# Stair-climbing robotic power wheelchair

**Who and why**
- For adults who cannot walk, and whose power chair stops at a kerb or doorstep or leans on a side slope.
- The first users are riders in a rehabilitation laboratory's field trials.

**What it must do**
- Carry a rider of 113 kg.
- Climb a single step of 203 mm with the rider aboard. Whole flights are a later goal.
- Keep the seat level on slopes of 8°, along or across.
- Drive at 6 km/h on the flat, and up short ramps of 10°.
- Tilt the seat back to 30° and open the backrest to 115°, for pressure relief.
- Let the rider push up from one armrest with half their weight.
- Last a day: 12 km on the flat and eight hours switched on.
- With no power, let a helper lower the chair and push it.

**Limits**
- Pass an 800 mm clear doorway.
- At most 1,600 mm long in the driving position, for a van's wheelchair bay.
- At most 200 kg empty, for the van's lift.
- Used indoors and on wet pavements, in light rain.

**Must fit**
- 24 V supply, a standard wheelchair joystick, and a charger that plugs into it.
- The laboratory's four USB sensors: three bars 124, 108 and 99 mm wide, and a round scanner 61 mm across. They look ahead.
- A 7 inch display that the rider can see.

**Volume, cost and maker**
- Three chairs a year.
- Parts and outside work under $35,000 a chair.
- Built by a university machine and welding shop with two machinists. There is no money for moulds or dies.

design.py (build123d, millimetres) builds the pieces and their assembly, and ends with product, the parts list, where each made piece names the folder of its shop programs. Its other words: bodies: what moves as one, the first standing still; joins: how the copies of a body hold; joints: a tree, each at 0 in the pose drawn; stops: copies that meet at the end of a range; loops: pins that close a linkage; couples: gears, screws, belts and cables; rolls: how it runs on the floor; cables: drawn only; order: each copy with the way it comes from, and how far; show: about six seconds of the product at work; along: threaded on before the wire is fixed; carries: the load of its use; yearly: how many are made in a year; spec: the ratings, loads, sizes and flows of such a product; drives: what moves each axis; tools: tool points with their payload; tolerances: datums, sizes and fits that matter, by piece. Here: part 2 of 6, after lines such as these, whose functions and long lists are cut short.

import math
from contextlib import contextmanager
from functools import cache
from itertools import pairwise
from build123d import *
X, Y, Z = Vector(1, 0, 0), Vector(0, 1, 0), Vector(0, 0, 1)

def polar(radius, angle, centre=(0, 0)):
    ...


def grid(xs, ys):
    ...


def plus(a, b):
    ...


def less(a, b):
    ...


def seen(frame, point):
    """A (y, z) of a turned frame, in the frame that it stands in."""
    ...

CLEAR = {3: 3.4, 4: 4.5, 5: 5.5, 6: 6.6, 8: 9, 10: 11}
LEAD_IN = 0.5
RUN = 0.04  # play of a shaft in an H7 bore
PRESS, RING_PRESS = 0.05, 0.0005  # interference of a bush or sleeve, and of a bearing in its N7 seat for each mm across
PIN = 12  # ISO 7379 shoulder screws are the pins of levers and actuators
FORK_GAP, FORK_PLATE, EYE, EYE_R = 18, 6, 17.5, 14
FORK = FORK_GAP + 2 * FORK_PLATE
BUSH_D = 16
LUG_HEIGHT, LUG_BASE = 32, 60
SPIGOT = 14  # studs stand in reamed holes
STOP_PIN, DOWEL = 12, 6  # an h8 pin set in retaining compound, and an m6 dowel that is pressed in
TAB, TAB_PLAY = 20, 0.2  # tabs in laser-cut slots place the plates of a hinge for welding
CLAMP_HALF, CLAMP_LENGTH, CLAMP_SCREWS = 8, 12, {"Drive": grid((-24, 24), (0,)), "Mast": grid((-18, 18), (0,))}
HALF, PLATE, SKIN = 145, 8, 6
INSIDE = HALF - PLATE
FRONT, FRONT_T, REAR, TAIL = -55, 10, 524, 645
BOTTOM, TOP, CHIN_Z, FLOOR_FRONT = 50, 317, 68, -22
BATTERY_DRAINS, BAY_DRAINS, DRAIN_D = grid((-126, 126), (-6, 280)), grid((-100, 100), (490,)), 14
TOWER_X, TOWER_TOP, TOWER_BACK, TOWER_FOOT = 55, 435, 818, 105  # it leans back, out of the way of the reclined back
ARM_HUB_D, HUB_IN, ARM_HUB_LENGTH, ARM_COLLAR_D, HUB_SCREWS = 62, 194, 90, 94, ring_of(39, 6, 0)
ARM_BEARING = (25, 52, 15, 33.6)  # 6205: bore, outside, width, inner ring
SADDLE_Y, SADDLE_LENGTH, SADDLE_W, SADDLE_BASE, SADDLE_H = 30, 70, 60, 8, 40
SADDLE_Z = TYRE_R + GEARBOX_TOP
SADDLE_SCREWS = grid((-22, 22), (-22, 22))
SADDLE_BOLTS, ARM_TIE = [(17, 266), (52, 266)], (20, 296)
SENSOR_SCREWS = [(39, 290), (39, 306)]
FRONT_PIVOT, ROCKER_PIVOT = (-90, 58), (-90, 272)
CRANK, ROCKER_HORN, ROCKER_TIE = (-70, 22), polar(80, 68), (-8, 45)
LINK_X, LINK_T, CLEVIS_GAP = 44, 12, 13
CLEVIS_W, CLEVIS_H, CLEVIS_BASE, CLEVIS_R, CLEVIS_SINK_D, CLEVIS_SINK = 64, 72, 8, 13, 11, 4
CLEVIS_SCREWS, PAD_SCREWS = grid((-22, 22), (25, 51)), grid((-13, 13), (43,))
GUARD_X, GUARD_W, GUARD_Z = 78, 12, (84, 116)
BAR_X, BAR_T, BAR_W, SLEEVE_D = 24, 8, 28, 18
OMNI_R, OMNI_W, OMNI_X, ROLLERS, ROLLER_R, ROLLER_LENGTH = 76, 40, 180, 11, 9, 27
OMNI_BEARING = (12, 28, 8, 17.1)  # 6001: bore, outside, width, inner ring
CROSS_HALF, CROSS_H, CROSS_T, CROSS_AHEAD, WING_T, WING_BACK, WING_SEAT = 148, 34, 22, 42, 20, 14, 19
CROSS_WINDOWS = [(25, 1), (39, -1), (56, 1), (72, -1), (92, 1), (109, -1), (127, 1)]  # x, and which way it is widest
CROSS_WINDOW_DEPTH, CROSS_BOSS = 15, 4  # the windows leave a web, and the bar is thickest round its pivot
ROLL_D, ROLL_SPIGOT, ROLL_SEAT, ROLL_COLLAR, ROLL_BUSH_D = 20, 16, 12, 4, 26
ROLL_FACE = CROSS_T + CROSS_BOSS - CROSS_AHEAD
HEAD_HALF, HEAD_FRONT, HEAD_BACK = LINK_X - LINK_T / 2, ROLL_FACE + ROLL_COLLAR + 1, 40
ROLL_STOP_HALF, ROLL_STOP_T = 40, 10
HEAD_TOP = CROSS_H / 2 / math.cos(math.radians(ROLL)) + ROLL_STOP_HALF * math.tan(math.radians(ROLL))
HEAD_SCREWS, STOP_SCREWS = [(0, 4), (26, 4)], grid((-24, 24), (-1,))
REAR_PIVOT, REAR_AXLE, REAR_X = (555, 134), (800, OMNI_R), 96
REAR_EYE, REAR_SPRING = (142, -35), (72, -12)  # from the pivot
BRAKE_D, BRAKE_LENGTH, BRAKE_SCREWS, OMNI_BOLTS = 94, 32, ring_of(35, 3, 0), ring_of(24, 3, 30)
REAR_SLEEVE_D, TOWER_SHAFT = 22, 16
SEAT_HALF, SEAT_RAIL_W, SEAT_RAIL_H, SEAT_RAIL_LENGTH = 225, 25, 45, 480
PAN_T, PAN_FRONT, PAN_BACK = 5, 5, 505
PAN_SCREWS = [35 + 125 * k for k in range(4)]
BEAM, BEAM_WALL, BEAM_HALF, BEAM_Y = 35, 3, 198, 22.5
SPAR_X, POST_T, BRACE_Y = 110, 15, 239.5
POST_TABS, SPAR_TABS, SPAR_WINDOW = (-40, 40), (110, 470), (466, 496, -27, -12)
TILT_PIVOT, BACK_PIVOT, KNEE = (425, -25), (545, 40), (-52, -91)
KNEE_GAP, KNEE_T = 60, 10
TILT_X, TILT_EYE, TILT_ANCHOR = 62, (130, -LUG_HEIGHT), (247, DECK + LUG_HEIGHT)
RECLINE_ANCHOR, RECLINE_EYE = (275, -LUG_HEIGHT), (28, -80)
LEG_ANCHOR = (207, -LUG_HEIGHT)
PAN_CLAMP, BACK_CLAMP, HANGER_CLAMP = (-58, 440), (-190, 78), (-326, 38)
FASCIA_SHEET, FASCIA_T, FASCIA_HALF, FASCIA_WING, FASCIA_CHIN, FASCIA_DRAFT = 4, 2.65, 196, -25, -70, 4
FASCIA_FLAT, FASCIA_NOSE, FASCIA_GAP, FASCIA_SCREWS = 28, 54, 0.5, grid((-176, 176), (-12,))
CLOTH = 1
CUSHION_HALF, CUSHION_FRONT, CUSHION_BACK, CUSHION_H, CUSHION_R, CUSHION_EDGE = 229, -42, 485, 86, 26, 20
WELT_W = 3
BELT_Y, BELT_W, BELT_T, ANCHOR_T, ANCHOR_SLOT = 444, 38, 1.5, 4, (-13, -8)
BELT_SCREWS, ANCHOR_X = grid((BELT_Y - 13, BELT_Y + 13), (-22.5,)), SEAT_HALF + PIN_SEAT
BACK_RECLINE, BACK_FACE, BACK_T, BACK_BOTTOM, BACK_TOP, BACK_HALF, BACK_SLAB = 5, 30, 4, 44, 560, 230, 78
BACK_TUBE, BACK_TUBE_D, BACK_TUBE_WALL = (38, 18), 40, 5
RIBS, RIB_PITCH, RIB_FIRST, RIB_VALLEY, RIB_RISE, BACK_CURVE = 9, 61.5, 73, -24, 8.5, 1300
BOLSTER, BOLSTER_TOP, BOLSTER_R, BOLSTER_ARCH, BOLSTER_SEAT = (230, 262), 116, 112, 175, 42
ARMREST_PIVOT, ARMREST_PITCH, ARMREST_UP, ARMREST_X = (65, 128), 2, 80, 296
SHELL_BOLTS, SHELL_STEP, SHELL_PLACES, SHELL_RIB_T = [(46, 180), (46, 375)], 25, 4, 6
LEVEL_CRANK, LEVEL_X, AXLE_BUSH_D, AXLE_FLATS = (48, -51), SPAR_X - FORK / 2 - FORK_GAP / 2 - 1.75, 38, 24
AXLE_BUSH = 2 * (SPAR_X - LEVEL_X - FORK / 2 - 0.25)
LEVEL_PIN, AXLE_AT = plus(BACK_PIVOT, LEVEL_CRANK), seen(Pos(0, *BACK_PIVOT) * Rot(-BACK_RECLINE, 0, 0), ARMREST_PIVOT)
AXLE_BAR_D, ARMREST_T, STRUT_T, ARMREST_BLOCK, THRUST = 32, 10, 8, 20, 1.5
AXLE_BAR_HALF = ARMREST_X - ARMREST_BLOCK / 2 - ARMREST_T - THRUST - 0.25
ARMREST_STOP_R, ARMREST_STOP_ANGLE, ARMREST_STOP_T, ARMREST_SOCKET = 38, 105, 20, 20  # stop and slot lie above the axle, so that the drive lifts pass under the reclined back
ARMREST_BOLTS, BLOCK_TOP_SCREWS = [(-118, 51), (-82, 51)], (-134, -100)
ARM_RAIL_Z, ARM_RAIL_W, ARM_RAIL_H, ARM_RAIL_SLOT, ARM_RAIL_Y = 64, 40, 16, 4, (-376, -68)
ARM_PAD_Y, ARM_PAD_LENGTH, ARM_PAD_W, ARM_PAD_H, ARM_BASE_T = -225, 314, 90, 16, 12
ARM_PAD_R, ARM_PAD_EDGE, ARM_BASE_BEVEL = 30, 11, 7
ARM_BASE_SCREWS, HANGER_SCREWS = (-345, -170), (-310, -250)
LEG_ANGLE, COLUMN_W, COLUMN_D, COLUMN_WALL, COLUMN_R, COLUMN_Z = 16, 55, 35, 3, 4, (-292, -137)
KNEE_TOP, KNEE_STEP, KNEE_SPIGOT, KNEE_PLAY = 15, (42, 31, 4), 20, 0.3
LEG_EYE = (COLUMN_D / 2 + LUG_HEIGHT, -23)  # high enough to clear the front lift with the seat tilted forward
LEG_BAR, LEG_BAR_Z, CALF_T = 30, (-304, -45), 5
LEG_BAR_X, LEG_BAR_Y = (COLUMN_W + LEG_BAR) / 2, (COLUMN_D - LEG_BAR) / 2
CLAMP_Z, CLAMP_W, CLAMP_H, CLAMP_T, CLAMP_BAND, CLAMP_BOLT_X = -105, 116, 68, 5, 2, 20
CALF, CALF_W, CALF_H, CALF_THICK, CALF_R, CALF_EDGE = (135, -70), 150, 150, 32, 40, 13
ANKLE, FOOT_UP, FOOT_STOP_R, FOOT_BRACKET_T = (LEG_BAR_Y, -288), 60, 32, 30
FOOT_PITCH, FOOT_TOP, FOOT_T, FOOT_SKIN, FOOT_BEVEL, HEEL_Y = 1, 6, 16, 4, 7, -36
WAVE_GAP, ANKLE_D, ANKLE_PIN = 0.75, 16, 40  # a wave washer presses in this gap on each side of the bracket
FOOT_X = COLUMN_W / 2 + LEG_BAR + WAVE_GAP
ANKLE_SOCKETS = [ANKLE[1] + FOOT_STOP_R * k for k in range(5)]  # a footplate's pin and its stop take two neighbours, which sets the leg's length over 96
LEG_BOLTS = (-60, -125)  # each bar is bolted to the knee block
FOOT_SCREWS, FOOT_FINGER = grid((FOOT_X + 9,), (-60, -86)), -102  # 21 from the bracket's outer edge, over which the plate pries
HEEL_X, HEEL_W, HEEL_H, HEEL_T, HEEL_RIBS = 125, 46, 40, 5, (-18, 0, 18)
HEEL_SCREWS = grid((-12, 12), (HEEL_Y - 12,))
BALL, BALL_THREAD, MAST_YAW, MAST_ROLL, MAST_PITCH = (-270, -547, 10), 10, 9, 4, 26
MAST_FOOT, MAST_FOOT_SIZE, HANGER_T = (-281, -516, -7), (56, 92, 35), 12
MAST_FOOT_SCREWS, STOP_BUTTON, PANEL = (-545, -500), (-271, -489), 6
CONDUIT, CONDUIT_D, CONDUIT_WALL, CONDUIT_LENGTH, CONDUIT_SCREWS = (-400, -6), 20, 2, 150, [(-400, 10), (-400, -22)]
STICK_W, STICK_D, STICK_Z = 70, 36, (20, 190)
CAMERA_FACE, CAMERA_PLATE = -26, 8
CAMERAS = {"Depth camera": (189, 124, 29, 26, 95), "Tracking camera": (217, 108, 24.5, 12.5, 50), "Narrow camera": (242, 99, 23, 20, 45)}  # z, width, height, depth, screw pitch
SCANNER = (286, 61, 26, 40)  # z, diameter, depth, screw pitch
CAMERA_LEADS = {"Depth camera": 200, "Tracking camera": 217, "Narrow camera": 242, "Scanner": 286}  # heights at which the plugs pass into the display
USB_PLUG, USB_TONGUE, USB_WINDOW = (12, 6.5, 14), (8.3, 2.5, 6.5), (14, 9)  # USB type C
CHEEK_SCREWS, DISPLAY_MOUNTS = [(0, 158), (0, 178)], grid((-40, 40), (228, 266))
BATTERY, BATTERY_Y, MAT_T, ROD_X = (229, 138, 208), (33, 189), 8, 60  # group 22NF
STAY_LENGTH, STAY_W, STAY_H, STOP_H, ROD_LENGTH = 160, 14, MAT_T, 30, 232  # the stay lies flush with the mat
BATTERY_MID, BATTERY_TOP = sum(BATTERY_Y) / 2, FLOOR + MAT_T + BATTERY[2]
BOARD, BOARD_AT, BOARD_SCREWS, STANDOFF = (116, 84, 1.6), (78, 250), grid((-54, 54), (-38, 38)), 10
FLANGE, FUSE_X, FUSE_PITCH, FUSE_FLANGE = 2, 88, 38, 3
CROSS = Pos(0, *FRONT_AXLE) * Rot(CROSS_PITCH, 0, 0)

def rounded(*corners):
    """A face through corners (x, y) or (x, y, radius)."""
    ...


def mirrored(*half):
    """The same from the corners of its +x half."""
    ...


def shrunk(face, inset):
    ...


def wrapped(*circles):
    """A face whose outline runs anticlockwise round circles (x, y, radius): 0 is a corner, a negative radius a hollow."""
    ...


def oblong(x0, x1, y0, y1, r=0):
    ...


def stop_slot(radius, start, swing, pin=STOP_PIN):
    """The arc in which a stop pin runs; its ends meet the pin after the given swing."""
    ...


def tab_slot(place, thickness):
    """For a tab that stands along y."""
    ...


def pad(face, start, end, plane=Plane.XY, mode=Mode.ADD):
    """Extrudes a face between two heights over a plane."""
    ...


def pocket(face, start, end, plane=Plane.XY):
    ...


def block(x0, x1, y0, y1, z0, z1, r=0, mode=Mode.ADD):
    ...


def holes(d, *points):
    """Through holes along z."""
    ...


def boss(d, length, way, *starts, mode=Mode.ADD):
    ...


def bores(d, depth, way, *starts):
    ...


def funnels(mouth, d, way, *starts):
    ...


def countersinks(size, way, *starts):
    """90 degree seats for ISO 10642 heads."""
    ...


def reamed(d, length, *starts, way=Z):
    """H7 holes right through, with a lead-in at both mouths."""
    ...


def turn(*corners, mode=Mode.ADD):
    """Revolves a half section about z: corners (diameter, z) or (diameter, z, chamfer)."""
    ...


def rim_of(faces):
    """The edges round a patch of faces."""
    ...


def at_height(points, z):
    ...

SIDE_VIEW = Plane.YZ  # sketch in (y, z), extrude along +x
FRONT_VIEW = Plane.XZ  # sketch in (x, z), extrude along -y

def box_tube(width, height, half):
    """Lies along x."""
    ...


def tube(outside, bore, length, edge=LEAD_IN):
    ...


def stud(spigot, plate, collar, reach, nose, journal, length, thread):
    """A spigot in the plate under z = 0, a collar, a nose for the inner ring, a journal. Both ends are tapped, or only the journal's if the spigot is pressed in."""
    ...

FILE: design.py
def make_bearing_spacer():
    return tube(30, ARM_BEARING[0] + 0.25, ARM_HUB_LENGTH - 2 * ARM_BEARING[2])


def make_arm_spacer():
    return tube(25, CLEAR[8], FORK_GAP)


def make_saddle():
    """Screwed onto the gearbox; its tongue lies between the arm's plates."""
    with BuildPart() as saddle:
        half = SADDLE_LENGTH / 2
        block(-SADDLE_W / 2, SADDLE_W / 2, -half, half, 0, SADDLE_BASE, 5)
        block(-FORK_GAP / 2, FORK_GAP / 2, 8 - half, half - 1, 0, SADDLE_H, 3)
        holes(CLEAR[8], *SADDLE_SCREWS)
        bores(CLEAR[8], FORK_GAP, X, *[(-FORK_GAP / 2, y - SADDLE_Y, z - SADDLE_Z) for y, z in SADDLE_BOLTS])
    return saddle.part


SENSOR_BOX = (4, 46, 277, 319)


def make_sensor_bracket():
    """Carries the arm's angle sensor on the inner plate; it lies round the nut of the arm's tie."""
    with BuildPart() as bracket:
        y0, y1, z0, z1 = [v - c for v, c in zip(SENSOR_BOX, (ARM_TIE[0], ARM_TIE[0], ARM_TIE[1], ARM_TIE[1]))]
        block(y0, y1, z0, z1, 0, 19, 2)
        block(y0, y1, z0 + 8, z1 - 3, 3, 19, mode=Mode.SUBTRACT)
        holes(19, (0, 0))
        holes(CLEAR[4], *[less(p, ARM_TIE) for p in SENSOR_SCREWS])
    return bracket.part


def make_sensor_bracket_left():
    with BuildPart() as bracket:
        add(mirror(make_sensor_bracket(), Plane.XY, mode=Mode.PRIVATE))
    return bracket.part


# ======== Front arm

def make_clevis_bracket():
    with BuildPart() as bracket:
        reach = FRONT - FRONT_PIVOT[0]
        block(-CLEVIS_W / 2, CLEVIS_W / 2, 0, CLEVIS_H, 0, CLEVIS_BASE, 4)
        ear = wrapped((0, 0, 0), (45, 0, 0), (45, CLEVIS_BASE, 0), (39, CLEVIS_BASE + 9, -9), (0, reach, CLEVIS_R), (-9, CLEVIS_BASE, -9))
        pad(ear, -FORK / 2, FORK / 2, SIDE_VIEW)
        block(-CLEVIS_GAP / 2, CLEVIS_GAP / 2, -CLEVIS_R, CLEVIS_H, CLEVIS_BASE, reach + CLEVIS_R, mode=Mode.SUBTRACT)
        reamed(PIN, FORK, (-FORK / 2, 0, reach), way=X)
        holes(CLEAR[6], *CLEVIS_SCREWS)
        bores(CLEVIS_SINK_D, CLEVIS_SINK, -Z, *at_height(CLEVIS_SCREWS, CLEVIS_BASE))
        holes(4, *PAD_SCREWS)
    return bracket.part


def make_link_pad():
    with BuildPart() as plate:
        y, w = PAD_SCREWS[0][1], CLEVIS_GAP / 2 - 0.5
        pad(rounded((-w, 18, 1), (w, 18, 1), (w, y - 5.5, 2), (18.5, y - 5.5, 5.4), (18.5, y + 5.5, 5.4), (-18.5, y + 5.5, 5.4), (-18.5, y - 5.5, 5.4), (-w, y - 5.5, 2)), 0, 3)
        holes(CLEAR[4], *PAD_SCREWS)
    return plate.part


def make_lead_guard():
    """The cream fin beside the left clevis, which keeps stones and kerbs off the yellow lead."""
    with BuildPart() as guard:
        tip = FRONT_PIVOT[1] - CLEVIS_R  # level with the clevis, so that it clears the floor with the frame right down
        pad(rounded((FRONT, CHIN_Z), (FRONT, 128), (FRONT - 11, 128, 2), (FRONT - 24, 86, 4), (FRONT - 46, 70, 4), (FRONT - 46, tip, 4), (FRONT - 14, tip, 4)), 0, GUARD_W)
        bores(5, 8, -X, *[(FRONT, z, GUARD_W / 2) for z in GUARD_Z])
    return guard.part


def make_front_link():
    with BuildPart() as link:
        near, far = [less(seen(CROSS, p), FRONT_PIVOT) for p in HEAD_SCREWS[::-1]]
        pad(wrapped((0, 0, EYE_R), (*CRANK, EYE_R), (*near, 12), (*far, 13), (-80, -210, -205)), 0, LINK_T)
        reamed(BUSH_D, LINK_T, (0, 0))
        reamed(PIN, LINK_T, CRANK)
        holes(CLEAR[8], near, far)
    return link.part


def make_rocker():
    with BuildPart() as rocker:
        pad(wrapped((0, 0, EYE_R), (*ROCKER_HORN, 13), (*CRANK, 13)), 0, LINK_T)
        reamed(BUSH_D, LINK_T, (0, 0))
        reamed(PIN, LINK_T, CRANK, ROCKER_HORN)
        holes(CLEAR[8], ROCKER_TIE)
    return rocker.part


def make_rocker_tie():
    with BuildPart() as bar:
        turn((0, -HEAD_HALF), (20, -HEAD_HALF, LEAD_IN), (20, HEAD_HALF, LEAD_IN), (0, HEAD_HALF))
        for way in (1, -1):
            bores(8, 20, Z * -way, (0, 0, way * HEAD_HALF))
    return bar.part


def make_horn_spacer():
    return tube(18, PIN + 0.2, HEAD_HALF - FORK_GAP / 2)


def make_push_bar():
    with BuildPart() as bar:
        length = ROCKER_PIVOT[1] - FRONT_PIVOT[1]
        pad(wrapped((0, 0, BAR_W / 2), (0, length, BAR_W / 2)), 0, BAR_T)
        reamed(SLEEVE_D, BAR_T, (0, 0), (0, length))
    return bar.part


def make_bar_sleeve():
    """Pressed into both push bars, and runs on the pin."""
    with BuildPart() as sleeve:
        end = HEAD_HALF - 0.25
        half = [(PIN, end, 0.3), (SLEEVE_D + PRESS, end, LEAD_IN), (SLEEVE_D + PRESS, BAR_X), (22, BAR_X, LEAD_IN)]
        turn(*half, *[(d, -z, *edge) for d, z, *edge in half[::-1]])
    return sleeve.part


def make_head_block():
    with BuildPart() as head:
        block(-HEAD_HALF, HEAD_HALF, HEAD_FRONT, HEAD_BACK, -CROSS_H / 2, HEAD_TOP)
        reamed(ROLL_BUSH_D, HEAD_BACK - HEAD_FRONT, (0, HEAD_FRONT, 0), way=Y)
        for s in (-1, 1):
            bores(8, 18, X * -s, *[(s * HEAD_HALF, y, z) for y, z in HEAD_SCREWS])
        bores(8, 19, -Z, *at_height(STOP_SCREWS, HEAD_TOP))
    return head.part


def make_roll_stop():
    """Overhangs the crossbar and ends its roll both ways; a laden wheel presses it with 4.3 kN."""
    with BuildPart() as plate:
        block(-ROLL_STOP_HALF, ROLL_STOP_HALF, 3 - CROSS_AHEAD, HEAD_BACK - 6, 0, ROLL_STOP_T, 3)
        holes(CLEAR[8], *STOP_SCREWS)
    return plate.part


ROLL_BUSH = HEAD_BACK - HEAD_FRONT + 1.5


def make_roll_bush():
    return tube(ROLL_BUSH_D + PRESS, ROLL_D, ROLL_BUSH)


def make_roll_shaft():
    """The screw in the crossbar's face draws its collar tight."""
    return stud(ROLL_SPIGOT - 0.02, ROLL_SEAT, 32, ROLL_COLLAR, 0, ROLL_D - RUN, ROLL_BUSH + 0.5, 10)


def make_crossbar():
    with BuildPart() as bar:
        face, back, wing, h = -CROSS_AHEAD, CROSS_T - CROSS_AHEAD, CROSS_HALF - WING_T, CROSS_H / 2
        half = [(CROSS_HALF, face), (CROSS_HALF, WING_BACK, 2), (wing, WING_BACK, 2), (wing - 25, back, 9), (36, back, 9), (22, ROLL_FACE, 9)]
        pad(mirrored(*half), -h, h)
        for s in (-1, 1):
            pocket(rounded((s * CROSS_HALF, 5), (s * CROSS_HALF, -h), (s * (CROSS_HALF - 19), -h)), -back, -face, FRONT_VIEW)
            for x, up in CROSS_WINDOWS:
                w, z = (10, 2 * up) if x > 30 else (9, 4)
                pocket(rounded((s * x - w, z + 7 * up, 3.2), (s * x + w, z + 7 * up, 3.2), (s * x, z - 11 * up, 3.2)), -face - (CROSS_WINDOW_DEPTH if x < 100 else 10), -face, FRONT_VIEW)
            bores(SPIGOT, WING_SEAT, X * -s, (s * CROSS_HALF, 0, 0))
            funnels(SPIGOT + 2 * LEAD_IN, SPIGOT, X * -s, (s * CROSS_HALF, 0, 0))
        bores(CLEAR[10], ROLL_FACE - face, Y, (0, face, 0))
        countersinks(10, Y, (0, face, 0))
        bores(ROLL_SPIGOT, ROLL_SEAT, -Y, (0, ROLL_FACE, 0))
        funnels(ROLL_SPIGOT + 2 * LEAD_IN, ROLL_SPIGOT, -Y, (0, ROLL_FACE, 0))
    return bar.part


def make_front_axle():
    return stud(SPIGOT + PRESS, WING_SEAT - 1, 20, OMNI_X - OMNI_W / 2 - CROSS_HALF, 16, OMNI_BEARING[0], OMNI_W - 0.3, 8)


def make_sonar_bracket():
    """Sits astride the crossbar's top and holds an ultrasonic sensor ahead of it."""
    with BuildPart() as bracket:
        pad(rounded((-24, -24, 2), (24, -24, 2), (24, CROSS_T + 3, 2), (-24, CROSS_T + 3, 2)), 0, 4)
        block(-24, 24, CROSS_T + 0.3, CROSS_T + 3, -6, 0)
        block(-24, 24, -24, -22, -4, 0)
        for x in (-22, 19):
            pad(rounded((-22, 4), (CROSS_T + 1, 4), (CROSS_T + 1, 9), (2, 9)), x, x + 3, SIDE_VIEW)
        block(-3, 3, -1.5, 0, -4, 4, mode=Mode.SUBTRACT)
    return bracket.part


# ======== Rear arm

def make_rear_arm():
    with BuildPart() as arm:
        axle = less(REAR_AXLE, REAR_PIVOT)
        pad(wrapped((0, 0, 22), (*axle, 44), (180, -3, -30), (*REAR_EYE, EYE_R)), 0, EYE)
        for window in ([(26, 3), (60, -6), (60, -32), (26, -20)], [(84, -16), (124, -27), (124, -55), (84, -40)], [(160, -44), (200, -44), (200, -80), (160, -66)]):
            pocket(rounded(*[(*p, 4.5) for p in window]), 0, EYE)
        reamed(REAR_SLEEVE_D, EYE, (0, 0))
        reamed(BUSH_D, EYE, REAR_EYE)
        reamed(SPIGOT, EYE, axle)
        holes(6, REAR_SPRING)
        holes(CLEAR[5], *[plus(axle, p) for p in BRAKE_SCREWS])
    return arm.part


def make_rear_sleeve():
    with BuildPart() as sleeve:
        start, collar, end = TOWER_X + PLATE + 0.25 - REAR_X, EYE / 2, INSIDE - 0.25 - REAR_X
        turn((PIN, start, 0.3), (REAR_SLEEVE_D - 1, start, LEAD_IN), (REAR_SLEEVE_D - 1, -collar - 1), (REAR_SLEEVE_D + PRESS, -collar), (REAR_SLEEVE_D + PRESS, collar), (25, collar, 0.3), (25, end, LEAD_IN), (PIN, end, 0.3))
    return sleeve.part


def make_rear_axle():
    return stud(SPIGOT - 0.02, EYE, 28, OMNI_X - OMNI_W / 2 - REAR_X - EYE / 2, 16, OMNI_BEARING[0], OMNI_W - 0.3, 8)


def tapped_bar(d, half, thread, depth, socket=0):
    """Bright bar (h9) with a thread in each end, behind a socket for a shoulder screw."""
    with BuildPart() as bar:
        boss(d, 2 * half, Z, (0, 0, -half))
        for s in (-1, 1):
            bores(thread, socket + depth, Z * -s, (0, 0, s * half))
            if socket:
                bores(PIN, socket, Z * -s, (0, 0, s * half))
    return bar.part


def make_tower_shaft():
    """Runs through both tower plates and carries both actuators."""
    return tapped_bar(TOWER_SHAFT, REAR_X + FORK_GAP / 2, 8, 20)


def make_tower_spacer():
    return tube(22, TOWER_SHAFT + 0.25, REAR_X - FORK_GAP / 2 - TOWER_X - PLATE)


# ======== Battery bay and electronics

def make_battery_mat():
    """A smooth liner, on which the rear battery slides with 50 N; its window drains at both ends."""
    with BuildPart() as mat:
        block(-BATTERY[0] / 2, BATTERY[0] / 2, FLOOR_FRONT + 2 - BATTERY_MID, BATTERY_Y[1] + BATTERY[1] / 2 - BATTERY_MID, 0, MAT_T, 6)
        block(-STAY_LENGTH / 2 - 1.5 * DRAIN_D, STAY_LENGTH / 2 + 1.5 * DRAIN_D, -STAY_W, STAY_W, 0, MAT_T, 4, Mode.SUBTRACT)
    return mat.part


def make_battery_stop():
    with BuildPart() as bar:
        block(-STAY_LENGTH / 2, STAY_LENGTH / 2, -STAY_W / 2, STAY_W / 2, 0, STOP_H)
    return bar.part


def make_battery_stay():
    """Lies between the batteries and takes the rods that hold them down."""
    with BuildPart() as bar:
        block(-STAY_LENGTH / 2, STAY_LENGTH / 2, -STAY_W / 2, STAY_W / 2, 0, STAY_H)
        holes(6, (-ROD_X, 0), (ROD_X, 0))
    return bar.part

def make_battery_clamp():
    with BuildPart() as plate:
        block(-ROD_X - 15, FUSE_X + 27, -26, 26, 0, SKIN, 8)
        holes(CLEAR[6], (-ROD_X, 0), (ROD_X, 0))
        holes(4, *grid((FUSE_X - FUSE_PITCH / 2, FUSE_X + FUSE_PITCH / 2), (15,)))
    return plate.part


def make_interface_board():
    with BuildPart() as board:
        block(-BOARD[0] / 2, BOARD[0] / 2, -BOARD[1] / 2, BOARD[1] / 2, 0, BOARD[2])
        holes(3.2, *BOARD_SCREWS)
    return board.part


# ======== Seat

SEAT_RAIL_X = SEAT_HALF - SEAT_RAIL_W / 2


def make_seat_pan():
    with BuildPart() as pan:
        block(3 - SEAT_HALF, SEAT_HALF - 3, PAN_FRONT, PAN_BACK, 0, PAN_T, 8)
        screws = grid((-SEAT_RAIL_X, SEAT_RAIL_X), PAN_SCREWS)
        holes(CLEAR[5], *screws)
        countersinks(5, -Z, *at_height(screws, PAN_T))
        holes(4, *[plus(PAN_CLAMP, p) for p in CLAMP_SCREWS["Mast"]])
        for place in grid([s * SPAR_X + way * (FORK - FORK_PLATE) / 2 for s in (-1, 1) for way in (-1, 1)], SPAR_TABS):
            pocket(tab_slot(place, FORK_PLATE), 0, PAN_T)
    return pan.part


def make_seat_beam():
    with BuildPart() as beam:
        box_tube(BEAM, BEAM, BEAM_HALF)
        bores(CLEAR[4], BEAM, Y, *[(x, -BEAM / 2, z + BEAM / 2) for x, z in FASCIA_SCREWS])
    return beam.part



BEAM_BACK = BEAM_Y + BEAM / 2


def make_seat_brace():
    """Spans the inner spars, and takes the thrust of the three actuators."""
    with BuildPart() as beam:
        box_tube(BEAM, BEAM, SPAR_X - FORK / 2)
    return beam.part


def make_seat_spar():
    """Four run under the pan; each pair forks round a seat post and a back arm."""
    with BuildPart() as spar:
        outline = wrapped((BEAM_BACK, 0, 0), (BEAM_BACK, -20, 0), (TILT_EYE[0], -48, -30), (*LEG_ANCHOR, 19), (*RECLINE_ANCHOR, 19), (*TILT_PIVOT, 22), (*LEVEL_PIN, EYE_R),
                          (586, 29, -24), (*BACK_PIVOT, 16), (PAN_BACK + 4, 10, -10))
        pad(outline, 0, FORK_PLATE)
        for y in SPAR_TABS:
            block(y - TAB / 2, y + TAB / 2, 0, PAN_T - 0.5, 0, FORK_PLATE)
        reamed(PIN, FORK_PLATE, TILT_PIVOT, BACK_PIVOT, LEVEL_PIN)
        holes(18, LEG_ANCHOR, RECLINE_ANCHOR)  # they let a key through to the actuators' pins
        pocket(oblong(*SPAR_WINDOW, 6), 0, FORK_PLATE)  # the seat's leads cross here, behind the energy chains
    return spar.part


def make_tilt_rib():
    """A pair runs from beam to brace, with the tilt actuator's rod between them."""
    with BuildPart() as rib:
        end = BRACE_Y - BEAM / 2
        pad(wrapped((BEAM_BACK, 0, 0), (BEAM_BACK, -BEAM, 0), (*TILT_EYE, EYE_R), (185, -66, -40), (end, -30, 0), (end, 0, 0)), 0, FORK_PLATE)
        reamed(PIN, FORK_PLATE, TILT_EYE)
    return rib.part


def make_brace_cheek():
    """A pair straddles the brace, and holds the leg rest's actuator ahead of it and the back's behind."""
    with BuildPart() as cheek:
        pad(wrapped((LEG_ANCHOR[0] - LUG_BASE / 2, 0, 0), (*LEG_ANCHOR, 16), (*RECLINE_ANCHOR, 16), (RECLINE_ANCHOR[0] + LUG_BASE / 2, 0, 0)), 0, FORK_PLATE)
        pocket(oblong(BRACE_Y - BEAM / 2, BRACE_Y + BEAM / 2, -BEAM, 0), 0, FORK_PLATE)
        reamed(PIN, FORK_PLATE, LEG_ANCHOR, RECLINE_ANCHOR)
    return cheek.part


def make_knee_plate():
    """It sits round the seat beam's back and underside."""
    with BuildPart() as plate:
        pad(wrapped((*KNEE, EYE_R), (25, -80, 30), (135, -60, -38), (165, -14, 0), (165, 0, 0), (BEAM_BACK, 0, 0), (BEAM_BACK, -BEAM, 0), (10, -BEAM, 0), (-4, KNEE[1] + 2 * EYE_R + 3, -EYE_R)), 0, KNEE_T)
        reamed(PIN, KNEE_T, KNEE)
    return plate.part


def seat_rail_section():
    """Half-closed T-slots for M5 nuts on the outer face."""
    w, h = SEAT_RAIL_W / 2, SEAT_RAIL_H / 2
    slot = lambda z: [(w, z - 2.5), (w - 2, z - 2.5), (w - 2, z - 5), (w - 6, z - 5), (w - 6, z + 5), (w - 2, z + 5), (w - 2, z + 2.5), (w, z + 2.5)]
    return [(-w, -h), (w, -h), *slot(-13), *slot(13), (w, h), (-w, h)]


def seat_rail(s):
    with BuildPart() as rail:
        pad(rounded(*[(s * x, z) for x, z in seat_rail_section()]), -SEAT_RAIL_LENGTH, 0, FRONT_VIEW)
        bores(5, 16, -Z, *[(0, y, SEAT_RAIL_H / 2) for y in PAN_SCREWS])
        bores(6, SEAT_RAIL_W, X, *[(-SEAT_RAIL_W / 2, y, 0) for y, _ in BELT_SCREWS])
        bores(10, 16, Y, (0, 0, 0))
    return rail.part


def make_seat_rail():
    return seat_rail(1)


def make_seat_rail_right():
    return seat_rail(-1)


def make_rail_cap():
    with BuildPart() as cap:
        block(-15, 15, -25, 25, 0, 25, 4)
        chamfer(cap.edges().group_by(Axis.Z)[0], 3)
        boss(9.7, 12, Z, (0, 0, 25))
    return cap.part


def fascia_plan(inset):
    """Seen from above: flat wings and a bowed nose."""
    half = [(220, 10), (220, inset - FASCIA_FLAT), (150 - inset / 6, inset - FASCIA_FLAT, 60 + inset), (78 - inset / 6, inset - FASCIA_NOSE, 160 - inset)]
    return mirrored(*half)


@cache
def fascia_body(inset, skirt=0):
    """The grey front cover, from its rim at y = 0 forward; inset gives its inside, skirt carries it on behind the rim."""
    edge = inset - skirt * math.tan(math.radians(FASCIA_DRAFT))
    w, top, wing, chin = FASCIA_HALF - edge, PAN_T - edge, FASCIA_WING + edge, FASCIA_CHIN + edge
    with BuildPart() as body:
        half = [(w, top, 11 - edge), (w, wing, 11 - edge), (152 - edge / 2.7, wing, 15 + edge), (100 - edge / 2.7, chin, 25 - edge)]
        extrude(FRONT_VIEW.offset(-skirt) * mirrored(*half), 58 + skirt, dir=-Y, taper=FASCIA_DRAFT)
        pad(fascia_plan(inset), -100, 20, mode=Mode.INTERSECT)
        fillet(rim_of([face for face in body.faces() if face.normal_at().Y < -0.5]), 6 - inset)
        panel = Pos(-inset / 3, 0) * shrunk(rounded((67, -14, 4), (112, -12, 5), (133, -20, 4), (96, -55, 5), (71, -41, 5)), 0.55 * inset)
        for face in (panel, panel.mirror(Plane.YZ)):
            add(Solid.extrude_taper(FRONT_VIEW.offset(24) * (face if face.normal_at().Z > 0 else -face), -Y * 32, 3) & Solid.extrude(Pos(0, 0, -100) * fascia_plan(inset - 1), Z * 120))
        # The lip's sides slope, so that the sheet draws over them
        ramp = shrunk(rounded((-44, -14), (-60, -62, 5), (-44, -63)), 0.9 * inset)
        add(Solid.extrude(SIDE_VIEW.offset(-80) * ramp, X * 160) & Solid.extrude(Pos(0, 0, -100) * shrunk(mirrored((76, -44), (50, -62, 12)), 0.85 * inset), Z * 120))
    return body.part


def make_fascia():
    with BuildPart() as fascia:
        add(fascia_body(0))
        add(fascia_body(FASCIA_T), mode=Mode.SUBTRACT)
    return fascia.part


def make_fascia_block():
    """Glued into each wing; a screw through the seat beam draws it back."""
    with BuildPart() as spacer:
        block(-8, 8, -5, 7, FASCIA_T - FASCIA_FLAT - FASCIA_GAP, 0, 3)
        bores(5, 8, -Z, (0, 0, 0))
    return spacer.part


def make_belt_anchor():
    """The webbing goes through its slot and round the bar above it; heavy washers keep it off the rail."""
    with BuildPart() as plate:
        pad(oblong(BELT_Y - 30, BELT_Y + 30, -38, 0, 9), 0, ANCHOR_T)
        pocket(oblong(BELT_Y - BELT_W / 2 - 2, BELT_Y + BELT_W / 2 + 2, *ANCHOR_SLOT, 1.9), 0, ANCHOR_T)
        holes(CLEAR[6], *BELT_SCREWS)
    return plate.part



def covered(body):
    with BuildPart() as cover:
        add(body(0))
        add(body(CLOTH), mode=Mode.SUBTRACT)
    return cover.part


def soft_block(width, length, height, corner, edge, inset):
    with BuildPart() as body:
        block(inset - width / 2, width / 2 - inset, inset - length / 2, length / 2 - inset, 0, height - inset, corner - inset)
        fillet(body.edges().group_by(Axis.Z)[-1], edge - inset)
    return body.part


def cushion_body(inset):
    return soft_block(2 * CUSHION_HALF, CUSHION_BACK - CUSHION_FRONT, CUSHION_H, CUSHION_R, CUSHION_EDGE, inset)


def make_cushion_foam():
    return cushion_body(CLOTH)


def make_cushion_cover():
    return covered(cushion_body)


def make_cushion_welt():
    """The piping along the cover's lower edge; it ends ahead of the belt."""
    with BuildPart() as welt:
        half = (CUSHION_BACK - CUSHION_FRONT) / 2
        outline = oblong(-CUSHION_HALF, CUSHION_HALF, -half, half, CUSHION_R)
        pad(shrunk(outline, -WELT_W), 0, BELT_T)
        pocket(outline, 0, BELT_T)
        block(-2 * CUSHION_HALF, 2 * CUSHION_HALF, BELT_Y - BELT_W - CUSHION_FRONT - half, 2 * half, 0, BELT_T, mode=Mode.SUBTRACT)
    return welt.part


def make_cushion_handle():
    with BuildPart() as strap:
        pad(rounded((-100, 66), (-62, 66), (48, 22, 120), (118, 7), (118, 2), (44, 6, 130)), 0, BELT_T)
    return strap.part


def calf_body(inset):
    return soft_block(CALF_W, CALF_H, CALF_THICK, CALF_R, CALF_EDGE, inset)


def make_calf_foam():
    return calf_body(CLOTH)


def make_calf_cover():
    return covered(calf_body)


def make_calf_welt():
    """The seam between the pad's face and its border."""
    with BuildPart() as welt:
        outline = oblong(-CALF_W / 2, CALF_W / 2, -CALF_H / 2, CALF_H / 2, CALF_R)
        pad(shrunk(outline, CALF_EDGE), 0, BELT_T)
        pocket(shrunk(outline, CALF_EDGE + WELT_W), 0, BELT_T)
    return welt.part


def arm_pad_body(inset):
    return soft_block(ARM_PAD_W, ARM_PAD_LENGTH, ARM_PAD_H, ARM_PAD_R, ARM_PAD_EDGE, inset)


def make_arm_foam():
    return arm_pad_body(CLOTH)


def make_arm_cover():
    return covered(arm_pad_body)


def back_outline(inset):
    half = [(BACK_HALF, BACK_BOTTOM, 20), (BACK_HALF, 300, 200), (180, 415, 200), (146, BACK_TOP, 50)]
    return shrunk(mirrored(*half), inset)


def bolster(s, inset):
    """An arch of round section along the back's edge."""
    with BuildPart() as roll:
        arch = Axis((0, BOLSTER[1], BOLSTER_TOP - BOLSTER_R - BOLSTER_ARCH), X)
        section = FRONT_VIEW.offset(-BOLSTER[1]) * Pos(s * BOLSTER[0], BOLSTER_TOP - BOLSTER_R) * Rot(0, 0, -90) * Face(Wire.make_circle(BOLSTER_R - inset))
        revolve(section.rotate(arch, -45), arch, 90)
        pad(back_outline(inset), BOLSTER_SEAT, 140, mode=Mode.INTERSECT)
    return roll.part


def rib_section(inset):
    """Nine quilted ribs, cut down the middle of the back."""
    valley, rounds = BACK_FACE - RIB_VALLEY, []
    for k in range(RIBS)[::-1]:
        middle = RIB_FIRST + (k - 0.5) * RIB_PITCH
        shoulder = lambda s: (middle + s * (RIB_PITCH / 2 - 13), valley - 6, 12 - inset)
        rounds += [(middle + RIB_PITCH / 2, valley + 3, -3 - inset), shoulder(1), (middle, valley + RIB_RISE - 70, 70 - inset), shoulder(-1)]
    return wrapped((0, -100, 0), (BACK_TOP + 40, -100, 0), *rounds[1:], (0, valley - 20, 0))


def ribs(inset):
    """They lie on the back plate at z = 0, top toward +y, and are hollow across."""
    with BuildPart() as body:
        hollow = Axis((0, 0, BACK_CURVE), (0, 1, 0))
        revolve((SIDE_VIEW * rib_section(inset)).rotate(hollow, -13), hollow, 26)
        pad(back_outline(inset), 0, 140, mode=Mode.INTERSECT)
    return body.part


@cache
def back_body(inset):
    with BuildPart() as body:
        add([ribs(inset), bolster(-1, inset), bolster(1, inset)])
    return body.part


def bolster_seat(s):
    # The rebate in which a bolster is glued
    return rounded(*[(s * x, BOLSTER[1] + way * y, r) for way in (-1, 1) for x, y, r in [(BACK_HALF + 20, 138, 0), (142, 128, 64)][::-way]])


def make_back_foam():
    with BuildPart() as foam:
        add(ribs(CLOTH))
        pocket(back_outline(-1), BACK_SLAB, 140)
        for s in (-1, 1):
            pocket(bolster_seat(s), BOLSTER_SEAT, 140)
    return foam.part


def bolster_foam(s):
    with BuildPart() as foam:
        add(bolster(s, CLOTH))
        pad(bolster_seat(s), BOLSTER_SEAT, 140, mode=Mode.INTERSECT)
    return foam.part


def make_bolster_foam():
    return bolster_foam(1)


def make_bolster_foam_right():
    return bolster_foam(-1)


def make_back_cover():
    return covered(back_body)


def make_back_welt():
    """The piping round the back's border."""
    with BuildPart() as welt:
        pad(back_outline(-WELT_W), 0, BELT_T)
        pocket(back_outline(0), 0, BELT_T)
    return welt.part


# ======== Back and armrests

def make_back_plate():
    with BuildPart() as plate:
        pad(back_outline(0), 0, BACK_T)
        holes(4, *[plus(BACK_CLAMP, p[::-1]) for p in CLAMP_SCREWS["Mast"]])
    return plate.part


def make_back_bracket():
    """A rib on the back plate, with a tongue for each bolt."""
    with BuildPart() as rib:
        back, ((y, low), (_, high)) = BACK_FACE + BACK_T, SHELL_BOLTS
        tip = y + SHELL_STEP * (SHELL_PLACES - 1) + 12
        tongue = lambda z: [(tip, z - 12, 11), (tip, z + 12, 11)]
        pad(rounded((back, low - 20), *tongue(low), (back + 20, low + 24, 14), (back + 20, high - 24, 14), *tongue(high), (back, high + 20)), 0, SHELL_RIB_T)
        holes(CLEAR[8], *[(y + SHELL_STEP * k, z) for y, z in SHELL_BOLTS for k in range(SHELL_PLACES)])
    return rib.part


def make_back_arm():
    with BuildPart() as arm:
        back = BACK_FACE + BACK_T
        pad(wrapped((0, 0, 16), (*BACK_TUBE, 26), (*ARMREST_PIVOT, 28), (*SHELL_BOLTS[1], 11), (back, SHELL_BOLTS[1][1], 0), (back, BACK_BOTTOM - 4, 0)), 0, POST_T)
        reamed(BUSH_D, POST_T, (0, 0))
        holes(AXLE_BUSH_D, ARMREST_PIVOT)
        holes(CLEAR[8], *SHELL_BOLTS)
    return arm.part


def make_axle_bush():
    """Slid along the axle into the welded arm, where retaining compound sets it in line with the other."""
    return tube(AXLE_BUSH_D - 0.1, AXLE_BAR_D + 0.1, AXLE_BUSH)


def make_level_crank():
    with BuildPart() as crank:
        pad(wrapped((0, 0, 24), (*LEVEL_CRANK, EYE_R)), 0, FORK_PLATE)
        holes(AXLE_BAR_D, (0, 0))
        reamed(PIN, FORK_PLATE, LEVEL_CRANK)
    return crank.part


def make_level_link():
    with BuildPart() as link:
        tip = less(AXLE_AT, BACK_PIVOT)
        pad(wrapped((0, 0, EYE_R), (*tip, EYE_R)), 0, PLATE)
        reamed(BUSH_D, PLATE, (0, 0), tip)
    return link.part


def make_back_tube():
    """Carries the actuator's torque from the cranks out to both arms."""
    with BuildPart() as pipe:
        half = SPAR_X - POST_T / 2
        boss(BACK_TUBE_D, 2 * half, Z, (0, 0, -half))
        holes(BACK_TUBE_D - 2 * BACK_TUBE_WALL, (0, 0))
    return pipe.part


def make_recline_crank():
    with BuildPart() as crank:
        pad(wrapped((*RECLINE_EYE, EYE_R), (*BACK_TUBE, 25.5)), 0, FORK_PLATE)
        reamed(PIN, FORK_PLATE, RECLINE_EYE)
        holes(BACK_TUBE_D + 0.4, BACK_TUBE)
    return crank.part


def make_armrest_axle():
    """Two flats at each end drive a stop."""
    with BuildPart() as bar:
        add(tapped_bar(AXLE_BAR_D, AXLE_BAR_HALF, 10, 21, ARMREST_SOCKET))
        for s, way in grid((-1, 1), (-1, 1)):
            block(-AXLE_BAR_D, AXLE_BAR_D, *sorted((way * AXLE_FLATS / 2, way * AXLE_BAR_D)), *sorted((s * (AXLE_BAR_HALF - ARMREST_STOP_T), s * AXLE_BAR_HALF)), mode=Mode.SUBTRACT)
    return bar.part


ARMREST_STOP = polar(ARMREST_STOP_R, ARMREST_STOP_ANGLE)


def make_armrest_stop():
    with BuildPart() as plate:
        pad(wrapped((0, 0, 26), (ARMREST_STOP_R, 0, 16)), 0, ARMREST_STOP_T)
        pocket((Face(Wire.make_circle(AXLE_BAR_D / 2 + 0.1)) & oblong(-AXLE_BAR_D, AXLE_BAR_D, -AXLE_FLATS / 2 - 0.05, AXLE_FLATS / 2 + 0.05)).face(), 0, ARMREST_STOP_T)
        reamed(STOP_PIN, ARMREST_STOP_T, (ARMREST_STOP_R, 0))
    return plate.part


def make_armrest_arm():
    with BuildPart() as arm:
        upper, lower = [(*polar(ARMREST_STOP_R + 2, ARMREST_STOP_ANGLE + swing), 16) for swing in (0, ARMREST_UP)]
        pad(wrapped((0, 0, 16), upper, (*ARMREST_BOLTS[1], 12), (*ARMREST_BOLTS[0], 12), lower), 0, ARMREST_T)
        reamed(PIN, ARMREST_T, (0, 0))
        holes(8, *ARMREST_BOLTS)
        pocket(stop_slot(ARMREST_STOP_R, ARMREST_STOP_ANGLE, ARMREST_UP), 0, ARMREST_T)
    return arm.part


def make_armrest_strut():
    with BuildPart() as strut:
        pad(wrapped((0, 0, 13), (*ARMREST_BOLTS[1], 12), (*ARMREST_BOLTS[0], 12), (-92, 22, -20)), 0, STRUT_T)
        reamed(PIN, STRUT_T, (0, 0))
        holes(CLEAR[8], *ARMREST_BOLTS)
    return strut.part


ARMREST_BLOCK_Y, ARMREST_BLOCK_H = (-145, -68), 25


def make_armrest_block():
    with BuildPart() as bar:
        block(-ARMREST_BLOCK / 2, ARMREST_BLOCK / 2, *ARMREST_BLOCK_Y, -ARMREST_BLOCK_H, 0)
        bores(CLEAR[8], ARMREST_BLOCK, X, *[(-ARMREST_BLOCK / 2, y, z - ARM_RAIL_Z) for y, z in ARMREST_BOLTS])
        holes(6, *grid((0,), BLOCK_TOP_SCREWS))
    return bar.part


def make_armrest_rail():
    with BuildPart() as rail:
        block(-ARM_RAIL_W / 2, ARM_RAIL_W / 2, *ARM_RAIL_Y, 0, ARM_RAIL_H)
        for s in (-1, 1):
            block(s * 13 - 3, s * 13 + 3, *ARM_RAIL_Y, 0, ARM_RAIL_SLOT, mode=Mode.SUBTRACT)
        screws = grid((0,), (*BLOCK_TOP_SCREWS, *HANGER_SCREWS))
        holes(CLEAR[6], *screws)
        countersinks(6, -Z, *at_height(screws, ARM_RAIL_H))
        holes(5, *grid((0,), ARM_BASE_SCREWS))
    return rail.part


def make_armrest_base():
    with BuildPart() as base:
        block(-ARM_PAD_W / 2, ARM_PAD_W / 2, -ARM_PAD_LENGTH / 2, ARM_PAD_LENGTH / 2, 0, ARM_BASE_T, ARM_PAD_R)
        chamfer(base.edges().group_by(Axis.Z)[0], ARM_BASE_BEVEL)
        for x, y in grid((-29, 29), [43 * k - 107.5 for k in range(6)]):
            block(x - 7, x + 7, y - 18, y + 18, 0, ARM_BASE_T - 4, 4.5, Mode.SUBTRACT)
        screws = [(0, y - ARM_PAD_Y) for y in ARM_BASE_SCREWS]
        holes(CLEAR[5], *screws)
        countersinks(5, -Z, *at_height(screws, ARM_BASE_T))
    return base.part


# ======== Leg rest

def make_knee_block():
    """The column's solid head, in one piece with the actuator's ears: their 7.9 kN and the knee pin's 6 kN cross no wall and no weld. Its seam with the tube lies behind the clamp"""
    with BuildPart() as head:
        w, d, foot, inset = COLUMN_W / 2, COLUMN_D / 2, COLUMN_Z[1], COLUMN_WALL + KNEE_PLAY
        (y, z), (step_w, step_d, step_h) = LEG_EYE, KNEE_STEP
        block(-w, w, -d, d, foot, KNEE_TOP, COLUMN_R)
        block(-step_w / 2, step_w / 2, -step_d / 2, step_d / 2, KNEE_TOP, KNEE_TOP + step_h, 2)
        block(inset - w, w - inset, inset - d, d - inset, foot - KNEE_SPIGOT, foot, 2)
        low, high = z - 35, z + 35
        pad(wrapped((0, low - 2, 0), (d, low - 2, 0), (d + 9, low, -9), (y, z, EYE_R), (d + 9, high, -9), (d, high + 2, 0), (0, high + 2, 0)), -FORK / 2, FORK / 2, SIDE_VIEW)
        block(-FORK_GAP / 2, FORK_GAP / 2, d, y + EYE_R, low, high, mode=Mode.SUBTRACT)
        reamed(BUSH_D, COLUMN_W, (-w, 0, 0), way=X)
        reamed(PIN, FORK, (-FORK / 2, y, z), way=X)
        for s in (-1, 1):
            bores(8, 24, X * -s, *[(s * w, LEG_BAR_Y, bolt) for bolt in LEG_BOLTS])
            bores(6, 17, Y, (s * CLAMP_BOLT_X, -d, CLAMP_Z))
            bores(4.5, 3, Y, (s * 15.5, -d, 2))
    return head.part


def make_leg_column():
    with BuildPart() as column:
        w, d = COLUMN_W / 2, COLUMN_D / 2
        block(-w, w, -d, d, *COLUMN_Z, COLUMN_R)
        block(COLUMN_WALL - w, w - COLUMN_WALL, COLUMN_WALL - d, d - COLUMN_WALL, *COLUMN_Z, COLUMN_R - COLUMN_WALL, Mode.SUBTRACT)
    return column.part


def make_knee_sleeve():
    return tube(BUSH_D + PRESS, PIN, KNEE_GAP - 0.5)


def make_column_cap():
    with BuildPart() as cap:
        w, d, inset = COLUMN_W / 2, COLUMN_D / 2, COLUMN_WALL + KNEE_PLAY
        block(-w, w, -d, d, -3, 0, COLUMN_R)
        block(inset - w, w - inset, inset - d, d - inset, 0, 3.5, 2)
    return cap.part


def make_leg_bar():
    with BuildPart() as bar:
        h = LEG_BAR / 2
        block(-h, h, -h, h, *LEG_BAR_Z)
        bores(SHOULDERS[ANKLE_D][0], LEG_BAR, X, *[(-h, 0, z) for z in ANKLE_SOCKETS])
        bores(ANKLE_D, ANKLE_PIN - FOOT_BRACKET_T - 2 * WAVE_GAP, -X, *[(h, 0, z) for z in ANKLE_SOCKETS])
        bores(CLEAR[8], LEG_BAR, X, *[(-h, 0, z) for z in LEG_BOLTS])
        countersinks(8, -X, *[(h, 0, z) for z in LEG_BOLTS])
        bores(6, LEG_BAR, Y, (0, -h, CLAMP_Z))
    return bar.part


def make_leg_clamp():
    with BuildPart() as clamp:
        w, h = CLAMP_W / 2, CLAMP_H / 2
        block(-w, w, -h, h, 0, CLAMP_T + CLAMP_BAND, 2)
        for s in (-1, 1):
            block(*sorted((s * COLUMN_W / 2, s * CLAMP_W)), 5 - h, h - 5, CLAMP_T, CLAMP_T + CLAMP_BAND, 3.5, Mode.SUBTRACT)  # a band stands proud over the column
            block(-w, w, s * (h - 2.5) - 2.5, s * (h - 2.5) + 2.5, CLAMP_T, CLAMP_T + 7, 2)
        holes(CLEAR[6], *grid((-LEG_BAR_X, -CLAMP_BOLT_X, CLAMP_BOLT_X, LEG_BAR_X), (0,)))
    return clamp.part


def make_calf_plate():
    with BuildPart() as plate:
        x, z = CALF
        block(x - CALF_W / 2, x + CALF_W / 2, z - CALF_H / 2, z + CALF_H / 2, 0, CALF_T, CALF_R)
        block(COLUMN_W / 2, x, CLAMP_Z - CLAMP_H / 2, CLAMP_Z + CLAMP_H / 2, 0, CALF_T, 3)
        holes(CLEAR[6], (LEG_BAR_X, CLAMP_Z))
    return plate.part


def make_foot_bracket():
    """Its finger is deepest under the rear screw, where the rider's weight on the toe bends it with 195 N m."""
    with BuildPart() as bracket:
        sole, start = FOOT_TOP - FOOT_T, 90 + FOOT_PITCH
        lobe = [(*polar(FOOT_STOP_R, start + FOOT_UP * k / 2), r) for k, r in enumerate((18, 17, 15))]
        pad(wrapped((-44, -15, 25), (0, 0, 20), *lobe, (-39, sole + 4.5, -4.5), (FOOT_FINGER, sole, 0), (FOOT_FINGER + 6, sole - 14, 6)), 0, FOOT_BRACKET_T)
        reamed(ANKLE_D, FOOT_BRACKET_T, (0, 0))
        pocket(stop_slot(FOOT_STOP_R, start, FOOT_UP, ANKLE_D), 0, FOOT_BRACKET_T)
        bores(8, 19, -Y, *[(y, sole, x - FOOT_X) for x, y in FOOT_SCREWS])
    return bracket.part


def make_foot_bracket_right():
    with BuildPart() as bracket:
        add(mirror(make_foot_bracket(), Plane.XY, mode=Mode.PRIVATE))
    return bracket.part


def make_footplate():
    with BuildPart() as plate:
        sole, beside_bracket = FOOT_TOP - FOOT_T, FOOT_X + FOOT_BRACKET_T + 1
        pad(rounded((28, -288, 12), (204, -282, 34), (218, -160, 300), (192, HEEL_Y, 55), (beside_bracket + 7, HEEL_Y, 9), (beside_bracket, -46, 4), (48, -46, 12), (28, -62, 12)), sole, FOOT_TOP)
        chamfer(plate.edges().group_by(Axis.Z)[0], FOOT_BEVEL)
        cells = [[(38, -276), (66, -275), (54, -98), (38, -98)], [(71, -275), (108, -274), (84, -114), (61, -114)], [(113, -274), (150, -273), (131, -78), (101, -78)],
                 [(155, -273), (189, -268), (194, -230), (163, -78), (136, -78)], [(198, -222), (205, -160), (188, -78), (168, -78)],
                 [(96, -72), (118, -72), (118, -56), (96, -56)], [(123, -72), (146, -72), (146, -56), (123, -56)], [(151, -72), (184, -72), (168, -53), (151, -48)]]
        for cell in cells:  # milled pockets with round corners and upright ribs
            pocket(rounded(*[(*p, 3.5) for p in cell]), sole, FOOT_TOP - FOOT_SKIN)
        for x in (47, 187):
            pocket(wrapped((x, -140, 3.5), (x, -118, 3.5)), sole, FOOT_TOP)  # for a foot strap
        holes(CLEAR[8], *FOOT_SCREWS)
        countersinks(8, -Z, *at_height(FOOT_SCREWS, FOOT_TOP))
        holes(5, *[plus((HEEL_X, 0), p) for p in HEEL_SCREWS])
    return plate.part


def make_footplate_right():
    with BuildPart() as plate:
        add(mirror(make_footplate(), Plane.YZ, mode=Mode.PRIVATE))
    return plate.part


def make_heel_guard():
    """Keeps the heel from slipping back toward the front wheel; its three ribs bear on the plate's rear edge. All above the plate"""
    with BuildPart() as guard:
        toe, face, top = HEEL_Y - 19, HEEL_Y - HEEL_T, FOOT_TOP + HEEL_H
        pad(rounded((toe, FOOT_TOP), (HEEL_Y, FOOT_TOP), (HEEL_Y, top, 2), (face, top, 2), (face, FOOT_TOP + HEEL_T, 1), (toe, FOOT_TOP + HEEL_T, 2)), -HEEL_W / 2, HEEL_W / 2, SIDE_VIEW)
        for x in HEEL_RIBS:
            pad(rounded((HEEL_Y, FOOT_TOP - FOOT_T, 2), (HEEL_Y + 7, FOOT_TOP - FOOT_T, 3), (HEEL_Y + 7, FOOT_TOP + 10, 10), (HEEL_Y, top - 3)), x - 2.5, x + 2.5, SIDE_VIEW)
        holes(CLEAR[5], *HEEL_SCREWS)
        countersinks(5, -Z, *at_height(HEEL_SCREWS, FOOT_TOP + HEEL_T))
    return guard.part


# ======== Mast

HANGER_TOP = MAST_FOOT[2] - MAST_FOOT_SIZE[2]


def make_mast_hanger():
    with BuildPart() as hanger:
        pad(rounded((-230, ARM_RAIL_Z), (-330, ARM_RAIL_Z), (-420, 30, 20), (-455, HANGER_TOP, 10), (-558, HANGER_TOP), (-558, HANGER_TOP - 22, 8), (-420, HANGER_TOP - 22, 30), (-340, 10, 40), (-230, 42, 10)), 0, HANGER_T)
        holes(4, *CONDUIT_SCREWS, *[plus(HANGER_CLAMP, p[::-1]) for p in CLAMP_SCREWS["Mast"]])
        bores(6, 18, -Y, *[(y, ARM_RAIL_Z, HANGER_T / 2) for y in HANGER_SCREWS])
        bores(CLEAR[6], 22, -Y, *[(y, HANGER_TOP, HANGER_T / 2) for y in MAST_FOOT_SCREWS])
    return hanger.part

def make_mast_foot():
    """The grey block under the joystick: it takes the ball joint and the stop button."""
    with BuildPart() as foot:
        (x, y, _), (w, length, h) = MAST_FOOT, MAST_FOOT_SIZE
        w, length = w / 2, length / 2
        pad(rounded((-w, 14 - length, 3), (12 - w, -length, 3), (w - 8, -length, 3), (w, 10 - length, 3), (w, length, 4), (-w, length, 4)), -h, 0)
        bores(6, 16, Z, *[(-ARMREST_X - x, v - y, -h) for v in MAST_FOOT_SCREWS])
        bores(BALL_THREAD, 20, -Z, (BALL[0] - x, BALL[1] - y, 0))
        holes(16.25, less(STOP_BUTTON, (x, y)))
        bores(26, h - PANEL, Z, (*less(STOP_BUTTON, (x, y)), -h))
    return foot.part


def make_conduit_clamp():
    with BuildPart() as clamp:
        block(0, 30, -22, 22, -8, 8, 3)
        holes(CONDUIT_D, (17, 0))
        holes(2.5, (26, -10.5), (26, 10.5))
        bores(CLEAR[4], 30, X, *[(0, z - CONDUIT[1], 0) for _, z in CONDUIT_SCREWS])
    return clamp.part


def make_conduit():
    with BuildPart() as pipe:
        boss(CONDUIT_D, CONDUIT_LENGTH, Z, (0, 0, 0))
        holes(CONDUIT_D - 2 * CONDUIT_WALL, (0, 0))
    return pipe.part


def make_conduit_grommet():
    """Slit, so that it goes over the lead once the plug is through."""
    with BuildPart() as bush:
        bore = CONDUIT_D - 2 * CONDUIT_WALL - 0.3
        turn((10, -8, 0.3), (bore, -8, LEAD_IN), (bore, 0), (CONDUIT_D, 0), (CONDUIT_D, 3, LEAD_IN), (10, 3, 1))
        block(0, CONDUIT_D, -2.4, 2.4, -8, 3, mode=Mode.SUBTRACT)
    return bush.part


def usb_outline(size):
    return oblong(-size[0] / 2, size[0] / 2, -size[1] / 2, size[1] / 2, 1.2)


def camera_screws():
    return [(s * pitch / 2, z) for z, *_, pitch in (*CAMERAS.values(), SCANNER) for s in (-1, 1)]


def make_camera_bracket():
    with BuildPart() as bracket:
        back, z = CAMERA_FACE + CAMERA_PLATE, SCANNER[0]
        half = [(STICK_W / 2 + 6, 148, 3), (56, 180, 8), (56, 274, 22), (30, 284, 12), (26, z + 32, 22)]
        pad(mirrored(*half), -back, -CAMERA_FACE, FRONT_VIEW)
        for s in (-1, 1):
            pad(rounded((back, 150), (9, 150, 6), (9, 188, 6), (back, 188)), s * (STICK_W / 2 + 2.5) - 2.5, s * (STICK_W / 2 + 2.5) + 2.5, SIDE_VIEW)
        bores(CLEAR[4], STICK_W + 10, X, *[(-STICK_W / 2 - 5, *p) for p in CHEEK_SCREWS])
        bores(CLEAR[3], CAMERA_PLATE, -Y, *[(x, back, z) for x, z in camera_screws()])
        bores(6.4, 3.5, -Y, *[(x, back, z) for x, z in camera_screws()])
        bores(5, 7, -Y, *[(x, back, z) for x, z in DISPLAY_MOUNTS])
        for z in CAMERA_LEADS.values():
            pocket(Pos(0, z) * usb_outline(USB_WINDOW), -back, -CAMERA_FACE, FRONT_VIEW)
    return bracket.part
